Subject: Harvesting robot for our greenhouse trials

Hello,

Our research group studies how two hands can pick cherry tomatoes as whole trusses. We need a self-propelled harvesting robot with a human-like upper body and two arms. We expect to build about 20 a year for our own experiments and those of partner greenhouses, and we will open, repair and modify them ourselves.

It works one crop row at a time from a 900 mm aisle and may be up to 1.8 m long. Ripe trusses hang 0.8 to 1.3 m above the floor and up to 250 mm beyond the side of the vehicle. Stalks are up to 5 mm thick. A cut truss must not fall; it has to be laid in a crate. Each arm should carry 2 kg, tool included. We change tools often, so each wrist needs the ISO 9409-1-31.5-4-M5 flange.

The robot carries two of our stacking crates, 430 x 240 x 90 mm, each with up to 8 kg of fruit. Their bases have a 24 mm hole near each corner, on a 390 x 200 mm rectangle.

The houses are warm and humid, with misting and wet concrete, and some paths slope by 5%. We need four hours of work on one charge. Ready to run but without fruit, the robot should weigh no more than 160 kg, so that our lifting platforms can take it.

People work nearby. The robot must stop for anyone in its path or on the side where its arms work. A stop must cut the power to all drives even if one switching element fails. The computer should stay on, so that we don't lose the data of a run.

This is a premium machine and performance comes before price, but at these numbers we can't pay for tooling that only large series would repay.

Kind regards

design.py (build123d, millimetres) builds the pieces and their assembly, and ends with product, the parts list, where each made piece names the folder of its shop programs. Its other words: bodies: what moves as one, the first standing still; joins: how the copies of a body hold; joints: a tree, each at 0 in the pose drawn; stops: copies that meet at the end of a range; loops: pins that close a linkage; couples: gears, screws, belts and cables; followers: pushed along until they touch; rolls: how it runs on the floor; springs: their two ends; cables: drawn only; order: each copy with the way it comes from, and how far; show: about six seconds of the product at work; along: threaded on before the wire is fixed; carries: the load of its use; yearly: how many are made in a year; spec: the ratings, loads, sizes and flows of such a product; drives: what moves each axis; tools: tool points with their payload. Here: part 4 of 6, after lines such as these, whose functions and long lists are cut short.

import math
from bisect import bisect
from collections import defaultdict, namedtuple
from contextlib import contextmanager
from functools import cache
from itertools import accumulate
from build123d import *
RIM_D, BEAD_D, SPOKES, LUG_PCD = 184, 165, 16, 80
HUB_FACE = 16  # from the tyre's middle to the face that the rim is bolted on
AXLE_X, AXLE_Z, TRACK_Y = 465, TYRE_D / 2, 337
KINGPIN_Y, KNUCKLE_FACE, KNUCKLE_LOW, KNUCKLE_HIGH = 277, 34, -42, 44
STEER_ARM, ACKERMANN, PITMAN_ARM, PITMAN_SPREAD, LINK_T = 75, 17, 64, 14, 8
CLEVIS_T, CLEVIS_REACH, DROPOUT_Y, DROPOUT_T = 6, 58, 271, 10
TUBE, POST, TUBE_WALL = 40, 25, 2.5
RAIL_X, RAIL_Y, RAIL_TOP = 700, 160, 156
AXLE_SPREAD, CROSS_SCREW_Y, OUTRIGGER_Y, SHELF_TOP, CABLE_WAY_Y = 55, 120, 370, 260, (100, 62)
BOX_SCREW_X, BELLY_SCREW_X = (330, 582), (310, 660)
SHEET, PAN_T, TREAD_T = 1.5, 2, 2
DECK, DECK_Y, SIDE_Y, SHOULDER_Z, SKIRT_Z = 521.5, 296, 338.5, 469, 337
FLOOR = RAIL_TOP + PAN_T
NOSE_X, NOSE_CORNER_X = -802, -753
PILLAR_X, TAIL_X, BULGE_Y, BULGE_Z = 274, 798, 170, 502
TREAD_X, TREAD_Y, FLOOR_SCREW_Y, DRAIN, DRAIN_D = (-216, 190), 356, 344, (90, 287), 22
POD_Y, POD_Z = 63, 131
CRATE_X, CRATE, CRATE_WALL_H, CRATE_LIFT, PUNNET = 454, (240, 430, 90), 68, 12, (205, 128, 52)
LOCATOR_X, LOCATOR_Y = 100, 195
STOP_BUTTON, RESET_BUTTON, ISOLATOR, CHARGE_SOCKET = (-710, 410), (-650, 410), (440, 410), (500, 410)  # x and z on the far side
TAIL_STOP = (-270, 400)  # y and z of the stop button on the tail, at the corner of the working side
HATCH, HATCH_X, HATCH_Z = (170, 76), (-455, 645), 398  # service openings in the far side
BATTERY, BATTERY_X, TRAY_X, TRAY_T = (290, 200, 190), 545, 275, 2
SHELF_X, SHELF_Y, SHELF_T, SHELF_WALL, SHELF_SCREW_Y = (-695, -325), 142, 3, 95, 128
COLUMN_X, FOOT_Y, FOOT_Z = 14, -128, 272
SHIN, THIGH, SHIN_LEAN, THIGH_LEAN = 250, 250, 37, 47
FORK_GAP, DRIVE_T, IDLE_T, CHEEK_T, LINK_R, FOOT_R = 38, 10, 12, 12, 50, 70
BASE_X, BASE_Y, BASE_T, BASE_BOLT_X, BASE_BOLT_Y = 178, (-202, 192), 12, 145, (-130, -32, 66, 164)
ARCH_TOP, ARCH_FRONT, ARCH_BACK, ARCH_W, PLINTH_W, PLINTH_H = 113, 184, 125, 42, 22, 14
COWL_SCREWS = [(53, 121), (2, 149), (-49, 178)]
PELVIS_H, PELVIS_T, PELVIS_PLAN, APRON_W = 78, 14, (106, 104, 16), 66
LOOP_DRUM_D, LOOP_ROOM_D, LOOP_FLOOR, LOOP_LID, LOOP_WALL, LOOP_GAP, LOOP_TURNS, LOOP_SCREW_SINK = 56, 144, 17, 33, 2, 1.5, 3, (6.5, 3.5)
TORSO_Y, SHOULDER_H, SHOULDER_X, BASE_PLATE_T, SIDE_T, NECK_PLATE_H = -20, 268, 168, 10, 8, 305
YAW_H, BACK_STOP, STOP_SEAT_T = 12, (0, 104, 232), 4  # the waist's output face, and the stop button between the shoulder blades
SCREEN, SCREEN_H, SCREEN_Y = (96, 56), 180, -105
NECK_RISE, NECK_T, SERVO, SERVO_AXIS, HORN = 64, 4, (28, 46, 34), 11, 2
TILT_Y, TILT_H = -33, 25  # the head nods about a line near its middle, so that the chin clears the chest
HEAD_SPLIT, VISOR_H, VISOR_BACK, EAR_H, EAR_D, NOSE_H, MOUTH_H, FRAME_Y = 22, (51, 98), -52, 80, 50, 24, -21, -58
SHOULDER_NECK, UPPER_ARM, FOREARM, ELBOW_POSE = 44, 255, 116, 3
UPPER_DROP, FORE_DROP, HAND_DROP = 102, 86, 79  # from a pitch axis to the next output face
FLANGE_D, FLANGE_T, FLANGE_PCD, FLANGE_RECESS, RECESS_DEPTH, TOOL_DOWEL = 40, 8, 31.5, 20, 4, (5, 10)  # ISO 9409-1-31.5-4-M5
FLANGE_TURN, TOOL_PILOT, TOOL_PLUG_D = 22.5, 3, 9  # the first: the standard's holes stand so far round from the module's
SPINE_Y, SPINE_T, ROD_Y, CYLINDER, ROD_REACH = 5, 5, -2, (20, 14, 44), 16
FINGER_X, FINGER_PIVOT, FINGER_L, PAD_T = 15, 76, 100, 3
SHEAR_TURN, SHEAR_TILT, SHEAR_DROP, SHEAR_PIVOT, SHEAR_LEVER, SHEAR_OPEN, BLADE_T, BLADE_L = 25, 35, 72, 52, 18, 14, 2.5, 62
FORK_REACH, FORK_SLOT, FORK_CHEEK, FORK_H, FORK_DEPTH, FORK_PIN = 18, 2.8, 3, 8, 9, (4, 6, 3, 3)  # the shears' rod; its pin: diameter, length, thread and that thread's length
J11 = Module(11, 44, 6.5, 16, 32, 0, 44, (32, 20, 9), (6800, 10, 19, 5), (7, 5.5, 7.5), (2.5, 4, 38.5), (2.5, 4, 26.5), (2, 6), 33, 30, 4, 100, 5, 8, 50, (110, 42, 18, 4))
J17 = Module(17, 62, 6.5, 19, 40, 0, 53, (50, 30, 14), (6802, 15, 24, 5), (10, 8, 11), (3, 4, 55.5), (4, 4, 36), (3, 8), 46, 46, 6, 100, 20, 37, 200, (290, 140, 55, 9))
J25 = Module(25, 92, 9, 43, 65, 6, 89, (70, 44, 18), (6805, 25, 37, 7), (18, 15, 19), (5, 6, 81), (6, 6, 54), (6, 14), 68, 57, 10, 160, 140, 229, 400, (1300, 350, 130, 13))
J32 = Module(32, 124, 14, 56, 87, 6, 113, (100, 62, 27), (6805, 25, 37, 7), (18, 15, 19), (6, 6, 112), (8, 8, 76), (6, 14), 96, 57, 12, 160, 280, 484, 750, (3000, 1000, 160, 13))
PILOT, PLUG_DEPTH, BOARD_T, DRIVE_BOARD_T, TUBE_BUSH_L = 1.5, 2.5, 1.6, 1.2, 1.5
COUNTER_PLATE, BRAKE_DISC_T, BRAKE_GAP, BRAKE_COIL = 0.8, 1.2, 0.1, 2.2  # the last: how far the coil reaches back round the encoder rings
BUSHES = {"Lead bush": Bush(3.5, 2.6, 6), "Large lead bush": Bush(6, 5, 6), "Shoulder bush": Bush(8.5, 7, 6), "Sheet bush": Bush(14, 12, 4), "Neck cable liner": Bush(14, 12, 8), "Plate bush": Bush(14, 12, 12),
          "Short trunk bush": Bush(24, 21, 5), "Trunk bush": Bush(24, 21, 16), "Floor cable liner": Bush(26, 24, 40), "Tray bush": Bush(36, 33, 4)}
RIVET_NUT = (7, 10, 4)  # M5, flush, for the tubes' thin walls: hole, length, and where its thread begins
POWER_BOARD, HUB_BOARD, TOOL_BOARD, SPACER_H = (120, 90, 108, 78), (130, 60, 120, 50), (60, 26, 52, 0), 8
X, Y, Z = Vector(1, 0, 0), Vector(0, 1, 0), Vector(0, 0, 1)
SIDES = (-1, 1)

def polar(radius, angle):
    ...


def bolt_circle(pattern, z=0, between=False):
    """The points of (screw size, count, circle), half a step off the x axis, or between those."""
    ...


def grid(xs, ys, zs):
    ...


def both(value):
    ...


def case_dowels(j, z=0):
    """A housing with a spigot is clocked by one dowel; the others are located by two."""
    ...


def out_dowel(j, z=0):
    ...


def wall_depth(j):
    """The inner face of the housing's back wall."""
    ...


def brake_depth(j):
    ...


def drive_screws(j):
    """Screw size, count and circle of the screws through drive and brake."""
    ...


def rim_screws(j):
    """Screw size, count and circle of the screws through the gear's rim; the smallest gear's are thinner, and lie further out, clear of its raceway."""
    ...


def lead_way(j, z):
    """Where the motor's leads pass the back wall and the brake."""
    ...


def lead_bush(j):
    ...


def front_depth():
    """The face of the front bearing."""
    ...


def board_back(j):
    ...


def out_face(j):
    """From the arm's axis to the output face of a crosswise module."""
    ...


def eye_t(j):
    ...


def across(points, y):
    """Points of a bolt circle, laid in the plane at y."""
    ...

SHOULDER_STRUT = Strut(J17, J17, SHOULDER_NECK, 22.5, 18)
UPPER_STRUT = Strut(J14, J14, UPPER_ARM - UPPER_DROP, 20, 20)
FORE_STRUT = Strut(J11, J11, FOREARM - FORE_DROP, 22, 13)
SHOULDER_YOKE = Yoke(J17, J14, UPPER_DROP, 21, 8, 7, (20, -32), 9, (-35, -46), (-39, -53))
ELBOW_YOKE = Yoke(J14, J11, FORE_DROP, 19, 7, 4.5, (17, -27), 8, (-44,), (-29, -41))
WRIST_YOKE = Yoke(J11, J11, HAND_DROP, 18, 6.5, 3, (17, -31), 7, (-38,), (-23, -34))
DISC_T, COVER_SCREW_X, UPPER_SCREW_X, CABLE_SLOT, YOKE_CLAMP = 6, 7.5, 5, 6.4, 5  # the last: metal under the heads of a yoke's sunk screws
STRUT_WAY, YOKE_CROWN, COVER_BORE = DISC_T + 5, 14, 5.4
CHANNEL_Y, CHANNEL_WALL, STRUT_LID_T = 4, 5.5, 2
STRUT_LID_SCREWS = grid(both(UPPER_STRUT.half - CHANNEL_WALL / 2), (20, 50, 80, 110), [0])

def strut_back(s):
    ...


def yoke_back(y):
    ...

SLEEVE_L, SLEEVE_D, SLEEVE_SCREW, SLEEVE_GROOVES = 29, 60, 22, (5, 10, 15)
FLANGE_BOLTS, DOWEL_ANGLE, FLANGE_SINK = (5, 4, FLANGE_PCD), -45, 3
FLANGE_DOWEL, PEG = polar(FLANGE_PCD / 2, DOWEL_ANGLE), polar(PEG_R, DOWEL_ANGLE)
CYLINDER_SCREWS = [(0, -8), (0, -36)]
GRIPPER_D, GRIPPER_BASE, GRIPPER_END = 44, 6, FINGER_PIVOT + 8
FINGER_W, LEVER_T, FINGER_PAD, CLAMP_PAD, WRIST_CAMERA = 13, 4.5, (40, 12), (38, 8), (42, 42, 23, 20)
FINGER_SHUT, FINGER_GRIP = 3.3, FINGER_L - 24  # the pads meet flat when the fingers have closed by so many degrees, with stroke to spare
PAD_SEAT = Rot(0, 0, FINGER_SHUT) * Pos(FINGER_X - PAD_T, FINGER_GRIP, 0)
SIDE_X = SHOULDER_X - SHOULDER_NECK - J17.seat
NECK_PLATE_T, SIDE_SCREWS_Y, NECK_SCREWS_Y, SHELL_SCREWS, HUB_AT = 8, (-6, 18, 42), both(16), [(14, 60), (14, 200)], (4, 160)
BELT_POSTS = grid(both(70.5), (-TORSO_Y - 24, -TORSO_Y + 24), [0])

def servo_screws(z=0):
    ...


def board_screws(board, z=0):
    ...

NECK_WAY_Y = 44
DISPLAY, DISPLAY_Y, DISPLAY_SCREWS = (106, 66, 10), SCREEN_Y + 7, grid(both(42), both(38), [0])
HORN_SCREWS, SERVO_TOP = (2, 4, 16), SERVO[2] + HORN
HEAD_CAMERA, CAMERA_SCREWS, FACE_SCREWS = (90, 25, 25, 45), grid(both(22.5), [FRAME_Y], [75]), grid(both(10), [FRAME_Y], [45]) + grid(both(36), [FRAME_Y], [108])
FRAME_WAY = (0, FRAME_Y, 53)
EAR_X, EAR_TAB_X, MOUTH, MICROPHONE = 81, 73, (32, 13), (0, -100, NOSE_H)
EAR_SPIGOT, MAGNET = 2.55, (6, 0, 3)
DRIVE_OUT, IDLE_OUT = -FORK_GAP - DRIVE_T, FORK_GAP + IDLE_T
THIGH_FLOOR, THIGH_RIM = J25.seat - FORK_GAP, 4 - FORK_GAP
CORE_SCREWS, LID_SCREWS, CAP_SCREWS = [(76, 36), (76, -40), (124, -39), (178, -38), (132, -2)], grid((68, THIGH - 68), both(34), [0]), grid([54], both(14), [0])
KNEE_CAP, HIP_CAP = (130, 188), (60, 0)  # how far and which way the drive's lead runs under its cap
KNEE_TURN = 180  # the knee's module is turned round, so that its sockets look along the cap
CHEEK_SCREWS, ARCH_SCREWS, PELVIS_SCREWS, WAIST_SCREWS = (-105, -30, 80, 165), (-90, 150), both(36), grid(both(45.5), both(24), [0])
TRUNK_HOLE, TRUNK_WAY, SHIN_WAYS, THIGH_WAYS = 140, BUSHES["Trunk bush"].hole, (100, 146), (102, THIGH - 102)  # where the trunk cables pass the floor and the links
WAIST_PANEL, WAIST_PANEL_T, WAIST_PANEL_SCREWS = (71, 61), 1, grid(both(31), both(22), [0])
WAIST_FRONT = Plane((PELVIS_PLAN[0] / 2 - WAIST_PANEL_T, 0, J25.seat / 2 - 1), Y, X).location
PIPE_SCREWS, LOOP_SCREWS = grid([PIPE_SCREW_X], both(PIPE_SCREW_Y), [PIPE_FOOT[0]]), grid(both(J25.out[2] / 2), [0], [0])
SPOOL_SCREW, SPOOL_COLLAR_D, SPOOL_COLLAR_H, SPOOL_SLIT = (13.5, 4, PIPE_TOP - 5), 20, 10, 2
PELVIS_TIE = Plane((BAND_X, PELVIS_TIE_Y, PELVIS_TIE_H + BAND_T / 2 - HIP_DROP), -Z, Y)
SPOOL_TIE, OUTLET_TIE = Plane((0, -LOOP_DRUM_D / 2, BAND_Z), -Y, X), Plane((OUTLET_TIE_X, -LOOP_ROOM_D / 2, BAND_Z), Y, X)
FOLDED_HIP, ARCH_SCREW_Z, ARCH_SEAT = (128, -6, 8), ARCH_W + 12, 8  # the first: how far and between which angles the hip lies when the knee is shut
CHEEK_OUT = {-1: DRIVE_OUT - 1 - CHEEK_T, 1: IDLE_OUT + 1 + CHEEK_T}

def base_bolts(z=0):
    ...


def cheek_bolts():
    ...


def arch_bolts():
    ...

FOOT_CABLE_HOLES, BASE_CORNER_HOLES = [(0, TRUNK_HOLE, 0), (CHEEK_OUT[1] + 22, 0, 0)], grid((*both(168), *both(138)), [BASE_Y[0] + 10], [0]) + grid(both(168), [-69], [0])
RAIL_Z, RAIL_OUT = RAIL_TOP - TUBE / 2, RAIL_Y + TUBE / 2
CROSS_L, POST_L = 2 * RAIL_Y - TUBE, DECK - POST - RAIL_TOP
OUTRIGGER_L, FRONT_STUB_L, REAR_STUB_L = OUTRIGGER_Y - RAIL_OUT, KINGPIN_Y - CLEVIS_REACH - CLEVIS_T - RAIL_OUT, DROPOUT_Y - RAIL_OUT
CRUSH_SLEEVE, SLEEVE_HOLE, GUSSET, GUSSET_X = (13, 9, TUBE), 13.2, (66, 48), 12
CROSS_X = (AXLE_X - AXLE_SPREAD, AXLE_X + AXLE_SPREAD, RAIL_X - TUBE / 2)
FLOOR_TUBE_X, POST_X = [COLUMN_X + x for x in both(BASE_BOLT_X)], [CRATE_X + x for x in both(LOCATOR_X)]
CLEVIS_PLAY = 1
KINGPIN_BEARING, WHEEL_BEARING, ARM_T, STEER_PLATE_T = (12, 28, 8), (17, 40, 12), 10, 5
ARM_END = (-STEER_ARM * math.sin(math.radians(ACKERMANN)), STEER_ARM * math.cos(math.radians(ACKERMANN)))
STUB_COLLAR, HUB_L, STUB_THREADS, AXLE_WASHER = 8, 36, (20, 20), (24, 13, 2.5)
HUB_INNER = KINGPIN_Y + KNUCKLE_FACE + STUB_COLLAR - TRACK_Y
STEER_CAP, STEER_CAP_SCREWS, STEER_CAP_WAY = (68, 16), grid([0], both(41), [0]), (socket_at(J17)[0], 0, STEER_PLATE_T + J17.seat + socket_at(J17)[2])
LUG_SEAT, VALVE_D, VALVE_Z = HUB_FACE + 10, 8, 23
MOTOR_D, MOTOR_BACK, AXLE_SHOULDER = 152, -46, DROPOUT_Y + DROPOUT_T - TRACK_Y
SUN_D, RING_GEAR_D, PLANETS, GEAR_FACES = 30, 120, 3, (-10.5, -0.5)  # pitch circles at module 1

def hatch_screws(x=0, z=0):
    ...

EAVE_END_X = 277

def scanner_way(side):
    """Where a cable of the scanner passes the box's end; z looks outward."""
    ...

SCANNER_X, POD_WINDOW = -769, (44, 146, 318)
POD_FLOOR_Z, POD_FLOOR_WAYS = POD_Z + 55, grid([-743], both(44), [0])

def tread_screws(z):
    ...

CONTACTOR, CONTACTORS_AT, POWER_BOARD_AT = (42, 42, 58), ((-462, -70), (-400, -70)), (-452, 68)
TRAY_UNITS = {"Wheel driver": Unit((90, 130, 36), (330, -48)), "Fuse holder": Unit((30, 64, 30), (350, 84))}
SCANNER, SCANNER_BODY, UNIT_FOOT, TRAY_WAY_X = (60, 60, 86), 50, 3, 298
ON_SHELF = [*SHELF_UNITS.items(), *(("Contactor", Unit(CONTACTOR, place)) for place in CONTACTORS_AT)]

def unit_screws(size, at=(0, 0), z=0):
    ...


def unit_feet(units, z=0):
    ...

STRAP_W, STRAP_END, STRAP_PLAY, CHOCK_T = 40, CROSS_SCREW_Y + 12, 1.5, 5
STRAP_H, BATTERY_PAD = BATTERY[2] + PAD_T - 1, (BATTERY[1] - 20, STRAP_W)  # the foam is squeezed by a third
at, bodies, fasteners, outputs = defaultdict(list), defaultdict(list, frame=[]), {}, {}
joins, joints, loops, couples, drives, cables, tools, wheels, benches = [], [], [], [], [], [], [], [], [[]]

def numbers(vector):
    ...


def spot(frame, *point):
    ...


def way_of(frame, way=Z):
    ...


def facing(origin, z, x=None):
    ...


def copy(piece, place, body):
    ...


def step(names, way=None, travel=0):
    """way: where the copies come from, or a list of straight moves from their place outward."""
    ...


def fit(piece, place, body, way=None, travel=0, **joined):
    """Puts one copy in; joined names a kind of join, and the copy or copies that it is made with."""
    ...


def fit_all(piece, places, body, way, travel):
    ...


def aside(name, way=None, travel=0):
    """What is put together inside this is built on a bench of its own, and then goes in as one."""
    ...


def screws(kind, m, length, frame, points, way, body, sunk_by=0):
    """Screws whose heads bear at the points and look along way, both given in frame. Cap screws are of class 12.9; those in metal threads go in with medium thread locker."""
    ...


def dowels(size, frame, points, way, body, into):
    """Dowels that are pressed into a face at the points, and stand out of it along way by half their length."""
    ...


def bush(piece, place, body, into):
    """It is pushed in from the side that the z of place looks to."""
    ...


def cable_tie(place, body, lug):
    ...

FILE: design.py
def rivet_nuts(tube, points, way):
    joins.extend([nut, tube, "crimp"] for nut in fit_all("Rivet nut M5", [facing(q, way) for q in points], "frame", way, RIVET_NUT[1] + 2))


def clinch_nuts(m, sheet, points, way=-Z):
    """Pressed into a sheet from below, or from way."""
    joins.extend([nut, sheet, "press"] for nut in fit_all(f"Clinch nut M{m}", [facing(q, way) for q in points], "frame", way, 5))


def bearing(number, place, inner_body, outer_body, way, travel):
    step(rings := [copy(f"Bearing {number} inner ring", place, inner_body), copy(f"Bearing {number} outer ring", place, outer_body)], way, travel)
    return rings


def hinge(name, on, moves, point, axis, span=None):
    joints.append({"name": name, "type": "hinge", "on": on, "moves": moves, "at": numbers(point), "axis": numbers(axis), **({"range": list(span)} if span else {})})


def cable(d, *runs, bend=6, finish="black rubber"):
    """runs: a body, the frame that its points are given in, and the corners of the cable's way, which are rounded by a fourth number, or else by bend diameters."""
    owners, corners, rounds = zip(*[(body, spot(frame, x, y, z), r[0] if r else bend * d) for body, frame, *points in runs for x, y, z, *r in points])
    legs = [b - a for a, b in zip(corners, corners[1:])]
    turns = [0, *(math.tan(math.radians(a.get_angle(b) / 2)) for a, b in zip(legs, legs[1:])), 0]
    radii = [leg.length / (a + b + 1e-6) for leg, a, b in zip(legs, turns, turns[1:])]
    knots = [(owners[0], corners[0], legs[0])]
    for k in range(1, len(legs)):
        back = turns[k] * min(rounds[k], radii[k - 1], radii[k])
        knots += [(owners[k], corners[k] + leg.normalized() * back * way, leg) for leg, way in ((legs[k - 1], -1), (legs[k], 1))]
    knots.append((owners[-1], corners[-1], legs[-1]))
    knots = [knots[0], *(b for a, b in zip(knots, knots[1:-1]) if min((b[1] - other[1]).length for other in (a, knots[-1])) > 1), knots[-1]]
    cables.append({"d": d, "finish": finish, "through": [[body, numbers(point), numbers(leg.normalized())] for body, point, leg in knots]})


def joint_module(j, name, case, out, on, moves, axis, span, speed, case_moves=False):
    """One joint from its parts. case and out are the frames of its housing and its output; the housing is on the link before the joint, unless case_moves."""
    held, driven = (moves, on) if case_moves else (on, moves)
    rotor, up, n = f"{name} rotor", way_of(case), j.size
    number, _, _, width = j.bearing
    housing = fit(f"Housing {n}", case, held)
    dowels(j.dowel, case, case_dowels(j, -j.seat), -Z, held, housing)
    back_inner, back_outer = bearing(number, case * Pos(0, 0, -wall_depth(j) - width), rotor, held, up, j.seat)
    lead = BUSHES[lead_bush(j)]
    fit(lead_bush(j), case * Pos(lead_way(j, -wall_depth(j) - lead.length)), held, up, j.seat, press=housing)
    stator = fit(f"Stator {n}", case, held, up, j.seat, glue=housing)
    with aside(f"{name} shaft", up, j.length):
        shaft = fit(f"Rotor shaft {n}", case, rotor)
        magnets = fit(f"Magnet rotor {n}", case, rotor, -up, j.length, glue=shaft)
    gear = [copy(f"{piece} {n}", place, body) for piece, place, body in (("Output bearing outer", case, held), ("Lip seal", case, held), ("Circular spline", case, held),
                                                                        ("Output bearing inner", out, driven), ("Flexspline", out, driven), ("Wave generator", case, rotor))]
    step(gear, up, j.gear + 5)
    m = rim_screws(j)[0]
    screws("ISO4762", m, {11: 18, 14: 20, 17: 22, 25: 50, 32: 65}[n], case, bolt_circle(rim_screws(j), -1.5 - m, between=True), Z, held)
    front_inner, _ = bearing(number, case * Pos(0, 0, -front_depth() - width), rotor, driven, up, 15)
    fit(f"Wave spring {min(n, 25)}", out * Pos(0, 0, -front_depth()), driven, up, 8)
    with aside(f"{name} tube", up, j.length + 5):
        plug = fit(f"Centre plug {min(n, 25)}", out, driven, glue=gear[3])  # retaining compound, which spares the gear a press
        tube = fit(f"Cable tube {n}", out, driven, -up, 10, glue=plug)
    step([copy(f"Brake magnet {n}", case, held), copy(f"Brake disc {n}", case, rotor)], -up, j.length - j.seat)
    fit(f"Motor encoder ring {n}", case, rotor, -up, 8, glue=shaft)  # flush with the shaft's end
    fit(f"Output encoder ring {n}", out, driven, -up, 8, glue=tube)
    drive = fit(f"Servo drive {n}", case, held, -up, 10)
    fit(f"Tube bush {min(n, 25)}", case * Pos(0, 0, DRIVE_BOARD_T - board_back(j) - TUBE_BUSH_L), held, -up, 6, press=drive)  # flush with the board's inner face
    screws("ISO4762", drive_screws(j)[0], {11: 14, 14: 14, 17: 16, 25: 22, 32: 25}[n], case, bolt_circle(drive_screws(j), -board_back(j)), -Z, held)
    joins.extend([[back_inner, shaft, "press"], [front_inner, shaft, "press"]])
    joins.extend([[back_outer, housing, "glue"], [gear[5], shaft, "glue"]])  # retaining compound
    board = DRIVE_BOARD_T - board_back(j)
    cable(round(lead.bore - 0.2, 1), (held, case, lead_way(j, 0.6 - wall_depth(j)), lead_way(j, board)), finish="orange rubber")
    cable(1.2, (held, case, *((*polar(j.stack / 2 - 2, 215), z) for z in (-brake_depth(j) - BRAKE_COIL, board))), finish="red rubber")
    hinge(name, on, moves, case.position, axis, span)
    hinge(rotor, held, rotor, case.position, axis)
    couples.append({"follows": rotor, "drive": name, "ratio": j.ratio if case_moves else -j.ratio, "between": [gear[5], gear[4]], "unit": True})
    drives.append({"joint": name, "by": [stator, magnets], "rated": j.rated, "peak": j.peak, "speed": speed, "brake": True})
    outputs[name] = (j, out, driven)


def mount(j, case, body, thickness):
    """The screws through a link into a module's back."""
    m = j.case[0]
    screws("ISO4762", m, 2 * math.floor((thickness + 2.4 * m) / 2), case, bolt_circle(j.case, -j.seat - thickness), -Z, body)


def dowel_for(joint, link):
    """The dowel for a joint's output is pressed into the link while that lies on the bench, so that no press bears on the gear."""
    j, out, body = outputs[joint]
    dowels(j.dowel, out, out_dowel(j), -Z, body, link)


def fit_link(piece, place, joint, way, travel):
    """A link with its dowel, onto a joint's output."""
    with aside(f"{joint} link", way, travel):
        dowel_for(joint, link := fit(piece, place, outputs[joint][2]))
    return link


def bolt_on(joint, thickness, sunk_by=0):
    """The screws through a link into a joint's output."""
    j, out, body = outputs[joint]
    lengths = [size for size in (6, 8, 10, 12, 14, 16, 18, 20, 25) if size - thickness <= j.race - 1]
    screws("ISO4762", j.out[0], lengths[-1], out, bolt_circle(j.out, thickness), Z, body, sunk_by)


def held_unit(piece, size, place):
    fit(piece, place, "frame", Z, size[2] + 5)
    screws("ISO7380", 4, 8, place, unit_screws(size, z=UNIT_FOOT), Z, "frame")


def held_board(piece, board, place, body):
    fit_all("Spacer M3", [place * Pos(q) for q in board_screws(board)], body, way_of(place), 8)
    fit(piece, place * Pos(0, 0, SPACER_H), body, way_of(place), 10)
    screws("ISO7045", 3, 6, place, board_screws(board, SPACER_H + BOARD_T), Z, body)


HERE = Location()
ACROSS = {side: Rot(0, 0, 90 * side) for side in SIDES}
STEER_CASE = Pos(-AXLE_X, 0, RAIL_TOP + STEER_PLATE_T + J17.seat)
SHELF, TRAY = Pos(0, 0, SHELF_TOP + SHELF_T), Pos(0, 0, RAIL_TOP + TRAY_T)
FOOT = facing((COLUMN_X, FOOT_Y, FOOT_Z), X, Z)
SHIN_AT = FOOT * Rot(0, 0, -SHIN_LEAN)
THIGH_AT = SHIN_AT * Pos(SHIN, 0, 0) * Rot(0, 0, SHIN_LEAN + THIGH_LEAN)
PELVIS = THIGH_AT * Pos(THIGH, 0, 0) * Rot(0, 0, -THIGH_LEAN)
WAIST = Pos(PELVIS.position + Z * PELVIS_H) * Rot(0, 0, -90)
YAW_OUT = Pos(WAIST.position + Z * (PELVIS_T + J25.seat))
TORSO = YAW_OUT * Pos(0, TORSO_Y, -YAW_H)
HUB = TORSO * facing((SIDE_X - SIDE_T, *HUB_AT), -X, Z)
NECK = TORSO * Pos(0, 0, NECK_PLATE_H + SERVO_TOP)
HEAD = NECK * Pos(0, 0, NECK_RISE)
ARM = {-1: "right", 1: "left"}


def wheel_at(end, side):
    return Pos(end * AXLE_X, side * TRACK_Y, AXLE_Z) * Rot(-90 * side, 0, 0)


def weld_frame():
    """MIG fillet welds in a jig; nuts and liners go in when the frame is coated."""
    rails = {side: fit("Rail", Pos(0, side * RAIL_Y, RAIL_Z), "frame", Z, 50) for side in SIDES[:1]}
    crossing = {x: fit("Cross tube", Pos(x, 0, RAIL_Z) * ACROSS[1], "frame", Z, 50, weld=rails[-1]) for x in [end * x for end in SIDES for x in CROSS_X]}
    floor_tubes = {x: fit("Floor tube", Pos(x, 0, RAIL_Z) * ACROSS[1], "frame", Z, 50, weld=rails[-1]) for x in FLOOR_TUBE_X}
    rails[1] = fit("Rail", Pos(0, RAIL_Y, RAIL_Z), "frame", Y, 50, weld=[*crossing.values(), *floor_tubes.values()])
    nuts, outriggers = [(tube, grid([x], both(CROSS_SCREW_Y), [RAIL_TOP]), Z) for x, tube in crossing.items() if x > -CROSS_X[2]], {}
    for side in SIDES:
        stub = lambda piece, x, length: fit(piece, Pos(x, side * (RAIL_OUT + length / 2), RAIL_Z) * ACROSS[side], "frame", side * Y, 50, weld=rails[side])
        outriggers[side] = {x: stub("Outrigger", x, OUTRIGGER_L) for x in FLOOR_TUBE_X}
        front = stub("Front stub", -AXLE_X, FRONT_STUB_L)
        clevis = fit("Clevis", Pos(-AXLE_X, side * KINGPIN_Y, AXLE_Z) * ACROSS[side], "frame", side * Y, 50, weld=front)
        for x in both(GUSSET_X):
            fit("Gusset", facing((x - AXLE_X + side * CLEVIS_T / 2, side * (RAIL_OUT + FRONT_STUB_L), RAIL_TOP), -side * X, -side * Y), "frame", Z, 60, weld=[front, clevis, rails[side]])
        stubs = [stub("Rear stub", AXLE_X + x, REAR_STUB_L) for x in both(AXLE_SPREAD)]
        fit("Dropout", facing((AXLE_X, side * (DROPOUT_Y + DROPOUT_T / 2) + DROPOUT_T / 2, AXLE_Z), -Y, X), "frame", side * Y, 50, weld=stubs)
        nuts += [(tube, [(x, side * FLOOR_SCREW_Y, RAIL_TOP)], Z) for x, tube in outriggers[side].items()]
        nuts += [(rails[side], grid([end * x for end in SIDES for x in xs], [side * y], [z]), way) for xs, y, z, way in ((BELLY_SCREW_X, RAIL_Y, RAIL_TOP - TUBE, -Z), (BOX_SCREW_X, RAIL_OUT, RAIL_Z, side * Y))]
    for x in FLOOR_TUBE_X:  # so that the column's bolts don't crush the tubes
        for y, tube in zip(BASE_BOLT_Y, (outriggers[-1][x], rails[-1], floor_tubes[x], floor_tubes[x])):
            fit("Crush sleeve", Pos(x, FOOT_Y + y, RAIL_TOP - TUBE), "frame", Z, 50, weld=tube)
    for x in [end * x for end in SIDES for x in POST_X]:
        pair = [fit("Post", Pos(x, side * RAIL_Y, RAIL_TOP + POST_L / 2) * Rot(0, 90, 0), "frame", Z, 50, weld=rails[side]) for side in SIDES]
        if x < 0:
            nuts.append((fit("Shelf tube", Pos(x, 0, SHELF_TOP - POST / 2) * ACROSS[1], "frame", X, 40, weld=pair), grid([x], both(SHELF_SCREW_Y), [SHELF_TOP]), Z))
        nuts.append((fit("Deck tube", Pos(x, 0, DECK - POST / 2) * ACROSS[1], "frame", Z, 40, weld=pair), grid([x], both(LOCATOR_Y), [DECK]), Z))
    for row in nuts:
        rivet_nuts(*row)
    for x, tube in floor_tubes.items():
        for y in CABLE_WAY_Y:
            bush("Floor cable liner", facing((x - TUBE / 2, y, RAIL_Z), X), "frame", tube)


def fit_electrics():
    with aside("steering drive", Z, 30):
        fit("Steering plate", Pos(-AXLE_X, 0, RAIL_TOP), "frame")
        with aside("steering module", Z, 30):
            joint_module(J17, "steering", STEER_CASE, STEER_CASE, "frame", "pitman arm", Z, (-35, 35), 45)
        mount(J17, STEER_CASE, "frame", STEER_PLATE_T)
        fit("Steering cap", Pos(-AXLE_X, 0, RAIL_TOP), "frame", -Z, 20)
        screws("ISO7380", 4, 8, Pos(-AXLE_X, 0, RAIL_TOP - 3), STEER_CAP_SCREWS, -Z, "frame")
        fit_link("Pitman arm", STEER_CASE, "steering", Z, 15)
        bolt_on("steering", LINK_T)
    screws("ISO7380", 5, 16, Pos(-AXLE_X, 0, RAIL_TOP + STEER_PLATE_T), grid(both(AXLE_SPREAD), both(CROSS_SCREW_Y), [0]), Z, "frame")
    with aside("battery tray", [Z * 8, X * 450]):
        tray = fit("Battery tray", Pos(0, 0, RAIL_TOP), "frame")
        clinch_nuts(4, tray, unit_feet(TRAY_UNITS.values(), RAIL_TOP))
        bush("Tray bush", Pos(TRAY_WAY_X, CABLE_WAY_Y[0], RAIL_TOP - 1), "frame", tray)
        for piece, unit in TRAY_UNITS.items():
            held_unit(piece, unit.size, TRAY * Pos(*unit.at))
        fit("Battery chock", TRAY, "frame", Z, 10)
        fit("Battery", TRAY * Pos(BATTERY_X, 0, 0), "frame", Z, 60)
        with aside("battery strap", Z, BATTERY[2] + 5):
            place = TRAY * Pos(CROSS_X[1], 0, 0) * ACROSS[1]
            fit("Battery pad", place * Pos(0, 0, STRAP_H - PAD_T), "frame", -Z, 20, glue=fit("Battery strap", place, "frame"))
    for x, length, over in zip(CROSS_X, (16, 16, 12), (CHOCK_T, SHEET, 0)):
        screws("ISO7380", 5, length, TRAY, grid([x], both(CROSS_SCREW_Y), [over]), Z, "frame")


def fit_shelf():
    with aside("electrics shelf", [Z * 10, X * -400]):
        clinch_nuts(4, fit("Electrics shelf", Pos(0, 0, SHELF_TOP), "frame"), unit_feet([unit for _, unit in ON_SHELF], SHELF_TOP))
        for piece, unit in ON_SHELF:
            held_unit(piece, unit.size, SHELF * Pos(*unit.at))
        held_board("Power board", POWER_BOARD, SHELF * Pos(*POWER_BOARD_AT), "frame")
    screws("ISO7380", 5, 12, SHELF, grid([-x for x in POST_X], both(SHELF_SCREW_Y), [0]), Z, "frame")

def fit_steering(side):
    name, out = ARM[side], side * Y
    knuckle, rod, wheel = f"{name} knuckle", f"{name} tie rod", f"{name} front wheel"
    pivot, axle = Pos(-AXLE_X, side * KINGPIN_Y, AXLE_Z) * ACROSS[side], wheel_at(-1, side) * Pos(0, 0, HUB_INNER)
    with aside(knuckle, out, 80):
        body = fit(f"Knuckle {name}", pivot, knuckle)
        for z, way in ((KNUCKLE_LOW, -Z), (KNUCKLE_HIGH - KINGPIN_BEARING[2], Z)):
            if way == Z:
                fit("Kingpin spacer", pivot * Pos(0, 0, KNUCKLE_LOW + KINGPIN_BEARING[2]), "frame", Z, 90)
            joins.append([bearing(6001, pivot * Pos(0, 0, z), "frame", knuckle, way, 15)[1], body, "press"])
        fit("Stub axle", axle, knuckle, out, 25)
    fit_all("Kingpin shim", [pivot * Pos(0, 0, z) for z in (KNUCKLE_LOW - CLEVIS_PLAY, KNUCKLE_HIGH)], "frame", -X, 50)
    screws("ISO4762", 12, 120, pivot, [(0, 0, KNUCKLE_HIGH + CLEVIS_PLAY + CLEVIS_T)], Z, "frame")
    fit("Lock nut M12", pivot * facing((0, 0, KNUCKLE_LOW - CLEVIS_PLAY - CLEVIS_T), -Z), "frame", -Z, 25)
    inner, outer = spot(STEER_CASE, PITMAN_ARM, side * PITMAN_SPREAD, LINK_T), spot(pivot, ARM_END[0], -side * ARM_END[1], KNUCKLE_HIGH)
    with aside(rod, [Z * 10, out * 300]):
        link = fit("Tie rod", facing(inner + Z * 0.5, Z, outer - inner), rod)
        for end in (inner, outer):
            fit("Tie rod bush", Pos(end + Z * 0.5), rod, Z, 12, press=link)
    fit("Shoulder screw 10x9", Pos(inner), "pitman arm", Z, 20)
    fit("Shoulder screw 10x9", Pos(outer), knuckle, Z, 20)
    hinge(rod, "pitman arm", rod, inner, Z)
    hinge(knuckle, "frame", knuckle, pivot.position, Z)
    loops.append({"between": [rod, knuckle], "at": numbers(outer), "axis": [0, 0, 1]})
    with aside(f"{name} free hub", out, 60):
        hub = fit("Free hub", wheel_at(-1, side), wheel)
        for z, way in ((0, -out), (HUB_L - WHEEL_BEARING[2], out)):
            if z:
                fit("Hub spacer", axle * Pos(0, 0, WHEEL_BEARING[2]), knuckle, out, 30)
            joins.append([bearing(6203, axle * Pos(0, 0, z), knuckle, wheel, way, 20)[1], hub, "press"])
    fit("Washer M12", axle * Pos(0, 0, HUB_L), knuckle, out, 25)
    fit("Lock nut M12", axle * Pos(0, 0, HUB_L + AXLE_WASHER[2]), knuckle, out, 25)
    fit("Dust shield", wheel_at(-1, side) * Pos(0, 0, HUB_FACE - SHEET), wheel, out, 25)
    hinge(wheel, knuckle, wheel, axle.position, Y)


def fit_hub_motor(side):
    wheel, place = f"{ARM[side]} rear wheel", wheel_at(1, side)
    rotor = f"{wheel} rotor"
    stator, bell, drum = copy("Hub motor stator", place, "frame"), copy("Hub motor bell", place, rotor), copy("Hub motor rotor", place, wheel)
    step([stator, bell, drum], side * Y, 40)
    fit("Axle nut M14", place * facing((0, 0, AXLE_SHOULDER - DROPOUT_T), -Z), "frame", -side * Y, 20)
    hinge(wheel, "frame", wheel, place.position, Y)
    hinge(rotor, "frame", rotor, place.position, Y)
    couples.append({"follows": rotor, "drive": wheel, "ratio": -RING_GEAR_D / SUN_D, "between": [bell, drum], "unit": True})
    drives.append({"joint": wheel, "by": [stator, bell], "rated": 25, "peak": 50, "speed": 350, "brake": True})


def fit_wheel(end, side):
    wheel, place = f"{ARM[side]} {'front' if end < 0 else 'rear'} wheel", wheel_at(end, side)
    step(unit := [copy("Rim", place, wheel), copy("Tyre", place, wheel), copy("Tyre valve", place, wheel)], side * Y, 110)
    screws("ISO4762", 8, 20, place, bolt_circle((8, 4, LUG_PCD), LUG_SEAT), Z, wheel)
    wheels.append([wheel, unit[1]])


def far_side(x, z):
    return facing((x, SIDE_Y + SHEET, z), Y, X)


def panel_unit(piece, place, body="frame", wall=SHEET):
    way = -1 if piece == "Isolator" else 1
    fit(piece, place, body, way * way_of(place), 45)
    fit("Panel nut M22", place * facing((0, 0, -wall * (way > 0)), -way * Z), body, -way * way_of(place), 45)


def fit_scanner(place, path, screw_length):
    fit("Laser scanner", place, "frame", path)
    screws("ISO7380", 3, screw_length, place, unit_screws(SCANNER, z=UNIT_FOOT), Z, "frame")


def fit_lower_box(end):
    place = Rot(0, 0, 90 + 90 * end)
    with aside("rear box" if end > 0 else "front box", [Z * 125, X * 450 * end]):
        half = fit("Lower box right", place, "frame")
        halves = [half, fit("Lower box left", place, "frame", -end * Y, 30, weld=half)]
        if end < 0:
            pod = fit("Sensor pod", HERE, "frame", -X, 30, weld=halves)
            with aside("pod floor", -Z, 70):
                floor = fit("Pod floor", HERE, "frame", weld=pod)
                clinch_nuts(3, floor, unit_screws(SCANNER, (SCANNER_X, 0), POD_FLOOR_Z + SHEET), Z)
                for x, y, _ in POD_FLOOR_WAYS:
                    bush("Sheet bush", Pos(x, y, POD_FLOOR_Z - 1), "frame", floor)
        else:
            with aside("scanner bracket", X, 30):
                clinch_nuts(3, fit("Scanner bracket", place, "frame", weld=halves), unit_screws(SCANNER, (-SCANNER_X, 0), POD_Z - SHEET))
        for side, half in zip(SIDES, halves):
            bush("Sheet bush", place * scanner_way(side), "frame", half)
        if end < 0:
            fit_scanner(facing((SCANNER_X, 0, POD_FLOOR_Z), -Z, X), [-Z * 60], 6)
        else:
            fit_scanner(place * Pos(SCANNER_X, 0, POD_Z), [Z * 25, X * 100], 6)
        if end < 0:
            fit("Pod window", facing((NOSE_X, 0, 0), X, Y), "frame", Z, 210, glue=pod)
    for side in SIDES:
        screws("ISO7380", 5, 12, HERE, grid([end * x for x in BOX_SCREW_X], [side * (RAIL_OUT + SHEET)], [RAIL_Z]), side * Y, "frame")


def fit_bodywork():
    """The corners of the hoods are TIG welded and ground."""
    with aside("floor pan", Z, 400):
        clinch_nuts(4, fit("Floor pan", HERE, "frame"), tread_screws(RAIL_TOP))
    fit("Tread plate", HERE, "frame", Z, 20)
    screws("ISO7380", 5, 16, HERE, grid(FLOOR_TUBE_X, both(FLOOR_SCREW_Y), [FLOOR + TREAD_T]), Z, "frame")
    screws("ISO7380", 4, 6, HERE, tread_screws(FLOOR + TREAD_T), Z, "frame")
    for end in SIDES:
        place = Pos(0, 0, RAIL_TOP - TUBE) * Rot(0, 0, 90 - 90 * end)
        fit("Belly plate", place, "frame", -Z, 60)
        screws("ISO7380", 5, 12, place, grid(BELLY_SCREW_X, both(RAIL_Y), [-SHEET]), -Z, "frame")
    with aside("front hood", Z, 400):
        hood = fit("Front hood", HERE, "frame")
        fit("Front wall", HERE, "frame", X, 30, weld=hood)
        fit("Brow", HERE, "frame", -X, 30, weld=[hood, fit("Nose", HERE, "frame", -X, 30, weld=hood)])
        clinch_nuts(4, hood, hatch_screws(HATCH_X[0], HATCH_Z), -Y)
        for piece, place in (("Stop button", STOP_BUTTON), ("Reset button", RESET_BUTTON)):
            panel_unit(piece, far_side(*place))
    with aside("rear hood", Z, 400):
        lid = fit("Rear lid", HERE, "frame")
        fit("Lid end", HERE, "frame", X, 30, weld=lid)
        for side in SIDES:
            fit("Eave end", facing((EAVE_END_X + (side < 0) * SHEET, 0, 0), side * X, side * Y), "frame", -X, 30, weld=lid)
        skirt = fit("Rear skirt", HERE, "frame", -Z, 60, weld=lid)
        walls = [fit(f"Rear wall {ARM[side]}", HERE, "frame", -Z, 400, weld=skirt) for side in SIDES]
        fit("Bulge top", HERE, "frame", Z, 30, weld=fit("Bulge", HERE, "frame", -X, 100, weld=walls))
        clinch_nuts(4, skirt, hatch_screws(HATCH_X[1], HATCH_Z), -Y)
        panel_unit("Stop button", facing((TAIL_X + SHEET, *TAIL_STOP), X))
        for piece, place in (("Isolator", ISOLATOR), ("Charge socket", CHARGE_SOCKET)):
            panel_unit(piece, far_side(*place))
    for x in HATCH_X:
        fit("Service hatch", far_side(x, HATCH_Z), "frame", Y, 60)
        screws("ISO7380", 4, 8, Pos(0, 2 * SHEET, 0), hatch_screws(x, HATCH_Z), Y, "frame")
    for end in SIDES:
        deck = Pos(end * CRATE_X, 0, DECK + SHEET)
        corners = [(LOCATOR_X, LOCATOR_Y, 0), (-LOCATOR_X, LOCATOR_Y, 0), (-LOCATOR_X, -LOCATOR_Y, 0), (LOCATOR_X, -LOCATOR_Y, 0)]
        fit_all("Crate locator", [deck * Pos(q) * Rot(0, 0, 90 * k) for k, q in enumerate(corners)], "frame", Z, 20)
        fit_all("Crate pin", [deck * Pos(x, y, CRATE_LIFT) for x, y, _ in corners], "frame", Z, 30)


def fit_crates():
    for end in SIDES:
        place = Pos(end * CRATE_X, 0, DECK + SHEET + CRATE_LIFT)
        crate = fit("Crate", place, "frame", Z, 100, rests=[f"Crate locator-{k + 2 + 2 * end}" for k in (1, 2, 3, 4)])
        for k in (-1, 0, 1):
            fit("Punnet", place * Pos(0, k * (PUNNET[1] + 5), 6), "frame", Z, 100, rests=crate)


def pitch_frame(link, x=0, z=-FORK_GAP):
    """A column module's frame: its output looks toward the robot's right, at -x."""
    return link * Pos(x, 0, z) * Rot(180, 0, 0)


def support_bearing(place, inner_body, outer_body, plate):
    """It is pressed into its plate and slides on its journal, so it floats, and comes off with the plate."""
    joins.append([bearing(6813, place, inner_body, outer_body, -X, 20)[1], plate, "press"])


def fit_column():
    knee, hip, foot = pitch_frame(THIGH_AT) * Rot(0, 0, KNEE_TURN), pitch_frame(THIGH_AT, THIGH), pitch_frame(SHIN_AT, 0, DRIVE_OUT - 1)
    knee_out, hip_out, foot_out = pitch_frame(SHIN_AT, SHIN), pitch_frame(PELVIS), pitch_frame(FOOT, 0, DRIVE_OUT - 1)
    thigh = fit("Thigh", THIGH_AT, "thigh")
    for x in THIGH_WAYS:
        bush("Short trunk bush", THIGH_AT * facing((x, -35.5, 0), -Y), "thigh", thigh)
    with aside("knee module", -X, 90):
        joint_module(J25, "knee", knee, knee_out, "shin", "thigh", X, (-SHIN_LEAN - THIGH_LEAN, 150 - SHIN_LEAN - THIGH_LEAN), 30, case_moves=True)
    with aside("hip module", -X, 90):
        joint_module(J25, "waist pitch", hip, hip_out, "thigh", "pelvis", -X, (-THIGH_LEAN, 90 - THIGH_LEAN), 30)
    for case in (knee, hip):
        mount(J25, case, "thigh", 5)
    fit("Thigh lid", THIGH_AT * Pos(0, 0, THIGH_RIM - SHEET), "thigh", -X, 20)
    screws("ISO7380", 3, 8, THIGH_AT * Pos(0, 0, THIGH_RIM - SHEET), [q for q in LID_SCREWS], -Z, "thigh")
    with aside("shin", X, 100):
        shin = fit("Shin plate left", SHIN_AT, "shin")
        support_bearing(THIGH_AT * Pos(0, 0, FORK_GAP), "thigh", "shin", shin)
        with aside("foot module", -X, 40):
            joint_module(J32, "column foot", foot, foot_out, "frame", "shin", -X, (-SHIN_LEAN, 80 - SHIN_LEAN), 20, case_moves=True)
        mount(J32, foot, "shin", 6)
        bush("Plate bush", SHIN_AT * Pos(SHIN, 0, FORK_GAP) * Pos(*polar(*KNEE_CAP)), "shin", shin)
        core = fit("Shin core", SHIN_AT, "shin", -X, 20)
        for x in SHIN_WAYS:
            bush("Trunk bush", SHIN_AT * facing((x, -31, 0), -Y), "shin", core)
        screws("ISO4762", 5, 16, SHIN_AT, [(x, y, IDLE_OUT - 7) for x, y in CORE_SCREWS], Z, "shin")
    fit_link("Shin plate right", SHIN_AT, "knee", -X, 30)
    screws("ISO4762", 5, 16, SHIN_AT, [(x, y, DRIVE_OUT + 5) for x, y in CORE_SCREWS], -Z, "shin")
    bolt_on("knee", DRIVE_T)
    fit_link("Pelvis plate right", PELVIS, "waist pitch", -X, 30)
    bolt_on("waist pitch", DRIVE_T)
    with aside("pelvis plate", X, 30):
        pelvis = fit("Pelvis plate left", PELVIS, "pelvis")
        support_bearing(THIGH_AT * Pos(THIGH, 0, FORK_GAP), "thigh", "pelvis", pelvis)
    bush("Plate bush", PELVIS * Pos(HIP_CAP[0], 0, FORK_GAP), "pelvis", pelvis)
    fit_link("Cheek right", FOOT, "column foot", -X, 30)
    bolt_on("column foot", CHEEK_T)
    with aside("cheek", X, 30):
        support_bearing(SHIN_AT * Pos(0, 0, IDLE_OUT + 1), "shin", "frame", fit("Cheek left", FOOT, "frame"))
    for piece, place, body in (("Knee cap", SHIN_AT * Pos(SHIN, 0, IDLE_OUT) * Rot(0, 0, KNEE_CAP[1]), "shin"), ("Hip cap", PELVIS * Pos(0, 0, IDLE_OUT), "pelvis"), ("Hip cap", pitch_frame(PELVIS, 0, DRIVE_OUT), "pelvis")):
        fit(piece, place, body, way_of(place), 30)
        screws("ISO4762", 3, 12, place * Pos(0, 0, 6), CAP_SCREWS, Z, body)
    base = Pos(COLUMN_X, FOOT_Y, FLOOR + TREAD_T)
    plate = fit("Column base", base, "frame", -Z, 30)
    for x, y, _ in FOOT_CABLE_HOLES:
        bush("Trunk bush", base * facing((x, y, BASE_T), -Z), "frame", plate)
    screws("ISO4762", 6, 20, base * Pos(0, 0, 6.5), cheek_bolts(), -Z, "frame")
    with aside("foot cowl", -Y, 150):
        cowl = fit("Foot cowl", FOOT, "frame")
        for side in SIDES:
            fit("Cowl side", FOOT * Pos(0, 0, CHEEK_OUT[side] + min(side, 0) * SHEET), "frame", side * X, 20, weld=cowl)
    for side in SIDES:
        screws("ISO7380", 5, 12, FOOT, [(x, y, CHEEK_OUT[side] + side * SHEET) for x, y in COWL_SCREWS], side * Z, "frame")
        fit(f"Arch cover {ARM[side]}", FOOT * Pos(0, 0, CHEEK_OUT[side]), "frame", side * X, 130)
    screws("ISO4762", 4, 16, base * Pos(0, 0, BASE_T + ARCH_SEAT), arch_bolts(), Z, "frame", sunk_by=PLINTH_H - ARCH_SEAT)
    yaw = WAIST * Pos(0, 0, PELVIS_T + J25.seat)
    with aside("waist", Z, 130):
        fit("Waist plate", WAIST, "pelvis")
        with aside("waist module", Z, 40):
            joint_module(J25, "waist yaw", yaw, YAW_OUT, "pelvis", "torso", Z, (-170, 170), 60)
        mount(J25, yaw, "pelvis", PELVIS_T - 5)
        pipe = fit("Cable standpipe", YAW_OUT, "pelvis", -Z, 150)
        screws("ISO4762", 3, 25, YAW_OUT, PIPE_SCREWS, -Z, "pelvis")
        cable_tie(YAW_OUT * PELVIS_TIE.location, "pelvis", pipe)
        cover = WAIST * Pos(0, 0, PELVIS_T)
        fit("Waist cover", cover, "pelvis", Z, 70)
        fit("Waist panel", cover * WAIST_FRONT, "pelvis", -Y, 20)
        screws("TAPPING", 2.2, 6.5, cover * WAIST_FRONT * Pos(0, 0, WAIST_PANEL_T), WAIST_PANEL_SCREWS, Z, "pelvis")
        fit("Apron", WAIST, "pelvis", -Z, 20)
        screws("TAPPING", 2.9, 25, WAIST, [(x, y, -SHEET * (x > 0)) for x, y, _ in WAIST_SCREWS], -Z, "pelvis")
    screws("ISO4762", 6, 25, WAIST, grid(PELVIS_SCREWS, both(FORK_GAP + DRIVE_T / 2), [PELVIS_T]), Z, "pelvis")


def bolt_column_down():
    base = Pos(COLUMN_X, FOOT_Y, FLOOR + TREAD_T)
    screws("ISO4762", 8, 60, base, base_bolts(BASE_T - 7), Z, "frame")
    fit_all("Lock nut M8", [base * facing(q, -Z) for q in base_bolts(-TREAD_T - PAN_T - TUBE)], "frame", -Z, 20)


def shoulder_at(side):
    return TORSO * Pos(side * SHOULDER_X, 0, SHOULDER_H)


def shoulder_out(side):
    return shoulder_at(side) * Pos(-side * SHOULDER_NECK, 0, 0) * Rot(0, 90 * side, 0)


def servo(name, place, on, moves, span):
    step(pair := [copy("Neck servo", place, on), copy("Neck servo horn", place, moves)], way_of(place), 45)
    hinge(name, on, moves, spot(place, 0, 0, SERVO[2]), way_of(place), span)
    drives.append({"joint": name, "by": pair, "rated": 2, "peak": 4, "speed": 90})


def fit_torso_frame():
    with aside("neck plate"):
        place = TORSO * Pos(0, 0, NECK_PLATE_H - NECK_PLATE_T)
        bush("Neck cable liner", place * Pos(0, NECK_WAY_Y, 0), "torso", fit("Neck plate", place, "torso"))
        servo("neck pan", TORSO * Pos(0, 0, NECK_PLATE_H), "torso", "neck", (-90, 90))
        screws("ISO4762", 2.5, 12, TORSO, servo_screws(NECK_PLATE_H - NECK_PLATE_T), -Z, "torso")
    for side in SIDES:
        with aside(f"{ARM[side]} torso side", side * X, 40):
            fit("Torso side", TORSO * facing((side * (SIDE_X - SIDE_T / 2) - SIDE_T / 2, 0, 0), X, Y), "torso")
            with aside(f"{ARM[side]} shoulder pitch module", side * X, 30):
                joint_module(J17, f"{ARM[side]} shoulder pitch", shoulder_out(side), shoulder_out(side), "torso", f"{ARM[side]} shoulder", -X, (-170, 170), 120)
            mount(J17, shoulder_out(side), "torso", SIDE_T)
            if side > 0:
                held_board("Hub board", HUB_BOARD, HUB, "torso")
        screws("ISO4762", 4, 16, TORSO, grid([side * SIDE_X], NECK_SCREWS_Y, [NECK_PLATE_H - NECK_PLATE_T / 2]), side * X, "torso")
    base = TORSO * Pos(0, 0, YAW_H)
    fit_link("Torso base", base, "waist yaw", -Z, 20)
    screws("ISO4762", 4, 20, base, grid(both(SIDE_X - SIDE_T / 2), SIDE_SCREWS_Y, [0]), -Z, "torso")
    fit("Belt shell", TORSO, "torso", -Z, 80)
    screws("TAPPING", 2.9, 19, base * Pos(0, 0, BASE_PLATE_T), BELT_POSTS, Z, "torso")
    fit("Cable tray", YAW_OUT, "torso", [Z * 5, -Y * 170])
    screws("TAPPING", 2.9, 13, YAW_OUT * Pos(0, 0, LOOP_SCREW_SINK[1]), LOOP_SCREWS, -Z, "torso", sunk_by=LOOP_SCREW_SINK[1])


def fit_waist_loop():
    """The cables are tied to the spool before it goes on, and their turns are laid in the tray with the waist at 0."""
    with aside("cable spool", [Z * 35, -Y * 170]):
        cable_tie(YAW_OUT * SPOOL_TIE.location, "pelvis", fit("Cable spool", YAW_OUT, "pelvis", clamp="Cable standpipe-1"))
    screws("TAPPING", 2.9, 13, YAW_OUT, [SPOOL_SCREW], Y, "pelvis")
    cable_tie(YAW_OUT * OUTLET_TIE.location, "torso", "Cable tray-1")


def fit_torso_shells():
    with aside("chest", -Y, 130):
        fit("Chest shell", TORSO, "torso")
        place = TORSO * Pos(0, DISPLAY_Y, SCREEN_H) * Rot(-90, 0, 0)
        fit("Chest display", place, "torso", Y, 30)
        screws("TAPPING", 2.9, 9.5, place * Pos(0, 0, DISPLAY[2]), DISPLAY_SCREWS, Z, "torso")
    with aside("back", Y, 130):
        fit("Back shell", TORSO, "torso")
        panel_unit("Stop button", TORSO * facing(BACK_STOP, Y), "torso", STOP_SEAT_T)
    for side in SIDES:
        screws("ISO4762", 3, 10, TORSO, [(side * (SIDE_X + 3), way * y, z) for y, z in SHELL_SCREWS for way in SIDES], side * X, "torso")


def fit_head():
    fit("Neck bracket", NECK, "neck", Z, 20)
    screws("ISO4762", 2, 8, NECK, bolt_circle(HORN_SCREWS, NECK_T), Z, "neck")
    tilt = HEAD * facing((-SERVO_TOP / 2, TILT_Y, TILT_H), X, -Z)
    servo("neck tilt", tilt, "neck", "head", (-35, 35))
    screws("ISO4762", 2.5, 8, tilt, servo_screws(-NECK_T), -Z, "neck")
    with aside("head frame", X, 80):
        bush("Sheet bush", HEAD * facing(FRAME_WAY, Y), "head", fit("Head frame", HEAD, "head"))
        fit("Head camera", HEAD * facing((0, FRAME_Y, CAMERA_SCREWS[0][2]), -Y, X), "head", -Y, 30)
        screws("ISO7380", 3, 8, HEAD * Pos(0, NECK_T, 0), CAMERA_SCREWS, Y, "head")
    screws("ISO4762", 2, 8, tilt, bolt_circle(HORN_SCREWS, SERVO_TOP + NECK_T), Z, "head")
    with aside("face", -Y, 130):
        face = fit("Face shell", HEAD, "head")
        fit("Visor", HEAD, "head", -Y, 60, glue=face)
        fit("Mouth lens", HEAD, "head", -Y, 20, glue=face)
        fit("Microphone", HEAD * facing(MICROPHONE, -Y), "head", Y, 10, glue=face)
    screws("TAPPING", 2.9, 13, HEAD * Pos(0, NECK_T, 0), FACE_SCREWS, Y, "head")
    fit("Skull shell", HEAD, "head", Y, 120)
    for side in SIDES:
        screw = screws("TAPPING", 2.9, 9.5, HEAD, [(side * (EAR_TAB_X + 3), -4, EAR_H)], side * X, "head")
        place = HEAD * facing((side * EAR_X, -4, EAR_H), side * X)
        with aside(f"{ARM[side]} ear", side * X, 15):
            fit("Ear magnet", place * Pos(0, 0, -EAR_SPIGOT), "head", -side * X, 8, glue=fit("Ear", place, "head"), magnet=screw)


def crosswise(j, frame, length=0):
    """The frame of a pitch module whose centre lies length along the z of frame; its output looks along y."""
    return frame * Pos(0, out_face(j), length) * Rot(-90, 0, 0)


def lengthwise(yoke, centre):
    return centre * Pos(0, 0, -yoke.drop) * Rot(0, 180, 0)


def arm_frames(side):
    """The centres of shoulder, elbow (before and after its bend) and wrist, and the tool flange's frame."""
    elbow = shoulder_at(side) * Pos(0, 0, -UPPER_ARM)
    forearm = elbow * Rot(0, side * ELBOW_POSE, 0)
    wrist = forearm * Pos(0, 0, -FOREARM)
    return shoulder_at(side), elbow, forearm, wrist, lengthwise(WRIST_YOKE, wrist) * Rot(0, 0, 90 - SHEAR_TURN if side < 0 else 0)


def fit_strut(piece, strut, joint):
    _, out, body = outputs[joint]
    name = fit_link(piece, out, joint, way_of(out), 10)
    bolt_on(joint, DISC_T)
    if strut is SHOULDER_STRUT:
        bush("Shoulder bush", out * facing((0, eye_t(strut.holds) - strut_back(strut), STRUT_WAY), -Y), body, name)
    if strut is UPPER_STRUT:
        fit("Strut lid", out * Pos(0, CHANNEL_Y + STRUT_LID_T, 0) * Rot(90, 0, 0), body, way_of(out, Y), 30)
        screws("ISO4762", 2.5, 8, out, across(STRUT_LID_SCREWS, CHANNEL_Y + STRUT_LID_T), Y, body)


def fit_pitch(strut, out, body, name, centre, moves, axis, span, speed):
    """The pitch module that a strut holds."""
    case = crosswise(strut.holds, out, strut.length)
    with aside(f"{name} module", way_of(case), 40):
        joint_module(strut.holds, name, case, crosswise(strut.holds, centre) * Rot(0, 0, 180), body, moves, axis, span, speed)
    mount(strut.holds, case, body, eye_t(strut.holds))


def fit_yoke(piece, yoke, centre, joint, name, moves, axis, span, speed, out=None):
    """The yoke for a joint's output, with the twist module that it holds."""
    case, body = lengthwise(yoke, centre), outputs[joint][2]
    link = fit(piece, centre, body)
    if yoke is not SHOULDER_YOKE:
        dowel_for(joint, link)
    with aside(f"{name} module", way_of(case), 30):
        joint_module(yoke.holds, name, case, out or case, body, moves, axis, span, speed)
    mount(yoke.holds, case, body, yoke.foot)
    return link


def side_screws(strut, out, body):
    for way in SIDES:
        screws("ISO7380", 2.5, 8, out, [(way * (strut.half + 3.5), 0, DISC_T / 2)], way * X, body, sunk_by=20)


def back_screws(yoke, centre, row, body):
    screws("ISO7380", 2.5, 6, centre, grid(both(COVER_SCREW_X), [yoke_back(yoke) + 1.5], [yoke.cover[row]]), Y, body)

def fit_arm(side):
    arm = ARM[side]
    shoulder, elbow, forearm, wrist, flange = arm_frames(side)
    link = [f"{arm} {name}" for name in ("shoulder", "shoulder yoke", "upper arm", "forearm", "wrist", "wrist yoke", "hand")]
    down, upper_out, fore_out = way_of(forearm, -Z), lengthwise(SHOULDER_YOKE, shoulder), lengthwise(ELBOW_YOKE, forearm)
    fit_strut("Shoulder strut", SHOULDER_STRUT, f"{arm} shoulder pitch")
    fit_pitch(SHOULDER_STRUT, shoulder_out(side), link[0], f"{arm} shoulder roll", shoulder, link[1], -side * Y, (-10, 130), 120)
    fit("Shoulder ball", shoulder_out(side) * Pos(0, 0, SHOULDER_NECK), link[0], -Y, 70)
    side_screws(SHOULDER_STRUT, shoulder_out(side), link[0])
    with aside(f"{arm} arm", [Y * (PILOT + 0.1), -Z * 21, Y * 200]):
        yoke = fit_yoke("Shoulder yoke", SHOULDER_YOKE, shoulder, f"{arm} shoulder roll", f"{arm} upper arm twist", link[2], side * Z, (-80, 260), 150)
        fit(f"Shoulder cup {arm}", shoulder, link[1], -Z, 80)
        back_screws(SHOULDER_YOKE, shoulder, -1, link[1])
        fit_strut("Upper arm strut", UPPER_STRUT, f"{arm} upper arm twist")
        fit(f"Upper arm cover {arm}", elbow, link[2], -Z, 240)
        screws("ISO7380", 2.5, 8, elbow, grid(both(UPPER_SCREW_X), [strut_back(UPPER_STRUT) + 3.5], [UPPER_STRUT.length - DISC_T / 2]), Y, link[2], sunk_by=20)
        fit_pitch(UPPER_STRUT, upper_out, link[2], f"{arm} elbow", forearm, link[3], side * Y, (-ELBOW_POSE, 130 - ELBOW_POSE), 150)
        with aside(f"{arm} forearm", Y, 70):
            fit_yoke("Elbow yoke", ELBOW_YOKE, forearm, f"{arm} elbow", f"{arm} forearm twist", link[4], -down, (-170, 170), 180)
            fit_strut("Wrist strut", FORE_STRUT, f"{arm} forearm twist")
            fit_pitch(FORE_STRUT, fore_out, link[4], f"{arm} wrist pitch", wrist, link[5], side * Y, (-90, 90), 180)
        bolt_on(f"{arm} elbow", YOKE_CLAMP)
        fit(f"Forearm cover {arm}", forearm, link[3], down, 180)
        back_screws(ELBOW_YOKE, forearm, -1, link[3])
        fit("Wrist cover", wrist, link[4], -Y, 70)
        side_screws(FORE_STRUT, fore_out, link[4])
        with aside(f"{arm} hand", Y, 70):
            fit_yoke("Wrist yoke", WRIST_YOKE, wrist, f"{arm} wrist pitch", f"{arm} tool roll", link[6], -down, (-170, 170), 180, flange * Rot(0, 0, FLANGE_TURN))
        bolt_on(f"{arm} wrist pitch", YOKE_CLAMP)
        fit("Wrist cheek", wrist, link[5], down, 120)
        back_screws(WRIST_YOKE, wrist, -1, link[5])
        sleeve = wrist * Pos(0, 0, 2 - HAND_DROP) * Rot(0, 0, 90 / J11.case[1])  # its set screw bears between the housing's tapped holes
        fit("Wrist sleeve", sleeve, link[5], down, 40)
        fit("Set screw M4x8", sleeve * facing((0, SLEEVE_D / 2, SLEEVE_SCREW), Y), link[5], way_of(sleeve, Y), 12)
        with aside(f"{arm} tool flange", down, 15):
            dowel_for(f"{arm} tool roll", plate := fit("Tool flange", flange, link[6]))
            dowels(TOOL_DOWEL, flange, [(*FLANGE_DOWEL, FLANGE_T)], Z, link[6], plate)
        bolt_on(f"{arm} tool roll", FLANGE_T - FLANGE_SINK)
        fit("Tool socket", flange, link[6], down, 12, glue=plate)
        (fit_shears if side < 0 else fit_gripper)(flange * Pos(0, 0, FLANGE_T), link[6])
    pin = outputs[f"{arm} shoulder roll"][1] * Pos(*out_dowel(J17, -J17.dowel[1] / 2))
    fit("Pin 3x12", pin, link[1], Y, 20, glue=yoke)  # the arm slides in across the output's face, so its pin goes in afterwards, with retaining compound
    bolt_on(f"{arm} shoulder roll", YOKE_CLAMP)
    fit("Shoulder cap", shoulder, link[1], Y, 30)
    back_screws(SHOULDER_YOKE, shoulder, 0, link[1])


def push_cylinder(name, place, hand, stroke, forked=False):
    rod = f"{name} rod"
    if forked:  # it is lowered over the blade's tail
        step(pair := [copy("Push cylinder", place, hand), copy("Fork rod", place, rod)], way_of(place, -X), 30)
        fit("Shoulder screw 4x6", place * facing((0, FORK_SLOT / 2, FORK_REACH), -Y), rod, way_of(place, -Y), 15)
    else:  # the fingers bear on both ends of the pin alike
        with aside(f"{name} cylinder", way_of(place, -Y), 30):
            step(pair := [copy("Push cylinder", place, hand), copy("Push rod", place, rod)])
            fit("Pin 3x12", place * facing((0, -6, ROD_REACH), Y), rod, way_of(place, Y), 20, glue=pair[1])  # retaining compound, which spares the cylinder a press
    screws("ISO7380", 3, 8, place, [(x, CYLINDER[1] / 2 + SPINE_T, z) for x, z in CYLINDER_SCREWS], Y, hand)
    joints.append({"name": name, "type": "slide", "on": hand, "moves": rod, "at": numbers(place.position), "axis": numbers(way_of(place)), "range": list(stroke)})
    drives.append({"joint": name, "by": pair, "rated": 250, "peak": 300, "speed": 12})


def fit_gripper(face, hand):
    down, pin = way_of(face), spot(face, 0, ROD_Y, FINGER_PIVOT)
    with aside("gripper frame", down, 15):
        fit("Tool plug", face, hand, -down, 12, glue=fit("Gripper frame", face, hand))
    screws("ISO4762", 5, 12, face, bolt_circle(FLANGE_BOLTS, GRIPPER_BASE, between=True), Z, hand)
    for side, name in ((-1, "outer finger"), (1, "inner finger")):
        place = face * facing((side * FINGER_X, ROD_Y - side * FINGER_W / 2, FINGER_PIVOT), side * Y, -side * X)
        with aside(name, way_of(face, -Y), 30):
            finger = fit("Finger", place, name)
            fit("Finger pad", place * PAD_SEAT * facing((0, 0, FINGER_W / 2), X, Y), name, way_of(place, X), 10, glue=finger)
        fit("Shoulder screw 6x14", face * facing((side * FINGER_X, SPINE_Y, FINGER_PIVOT), -Y), hand, way_of(face, -Y), 25)
        hinge(name, hand, name, place.position, way_of(place))
        loops.append({"between": [name, "gripper rod"], "type": "slot", "at": numbers(pin), "axis": numbers(way_of(place)), "along": numbers(way_of(place, X))})
        if side < 0:
            push_cylinder("gripper", face * Pos(0, ROD_Y, FINGER_PIVOT - ROD_REACH), hand, (-1, 2.8))
    fit("Gripper cover", face, hand, down, 190)
    screws("ISO7380", 2.5, 8, face, grid(both(11), [SPINE_Y + SPINE_T + 3.5], [40]), Y, hand)
    tools.append({"on": "Gripper frame-1", "at": numbers(spot(face, 0, ROD_Y, FINGER_PIVOT + FINGER_GRIP)), "payload_kg": 1.7})  # 2 kg less the gripper
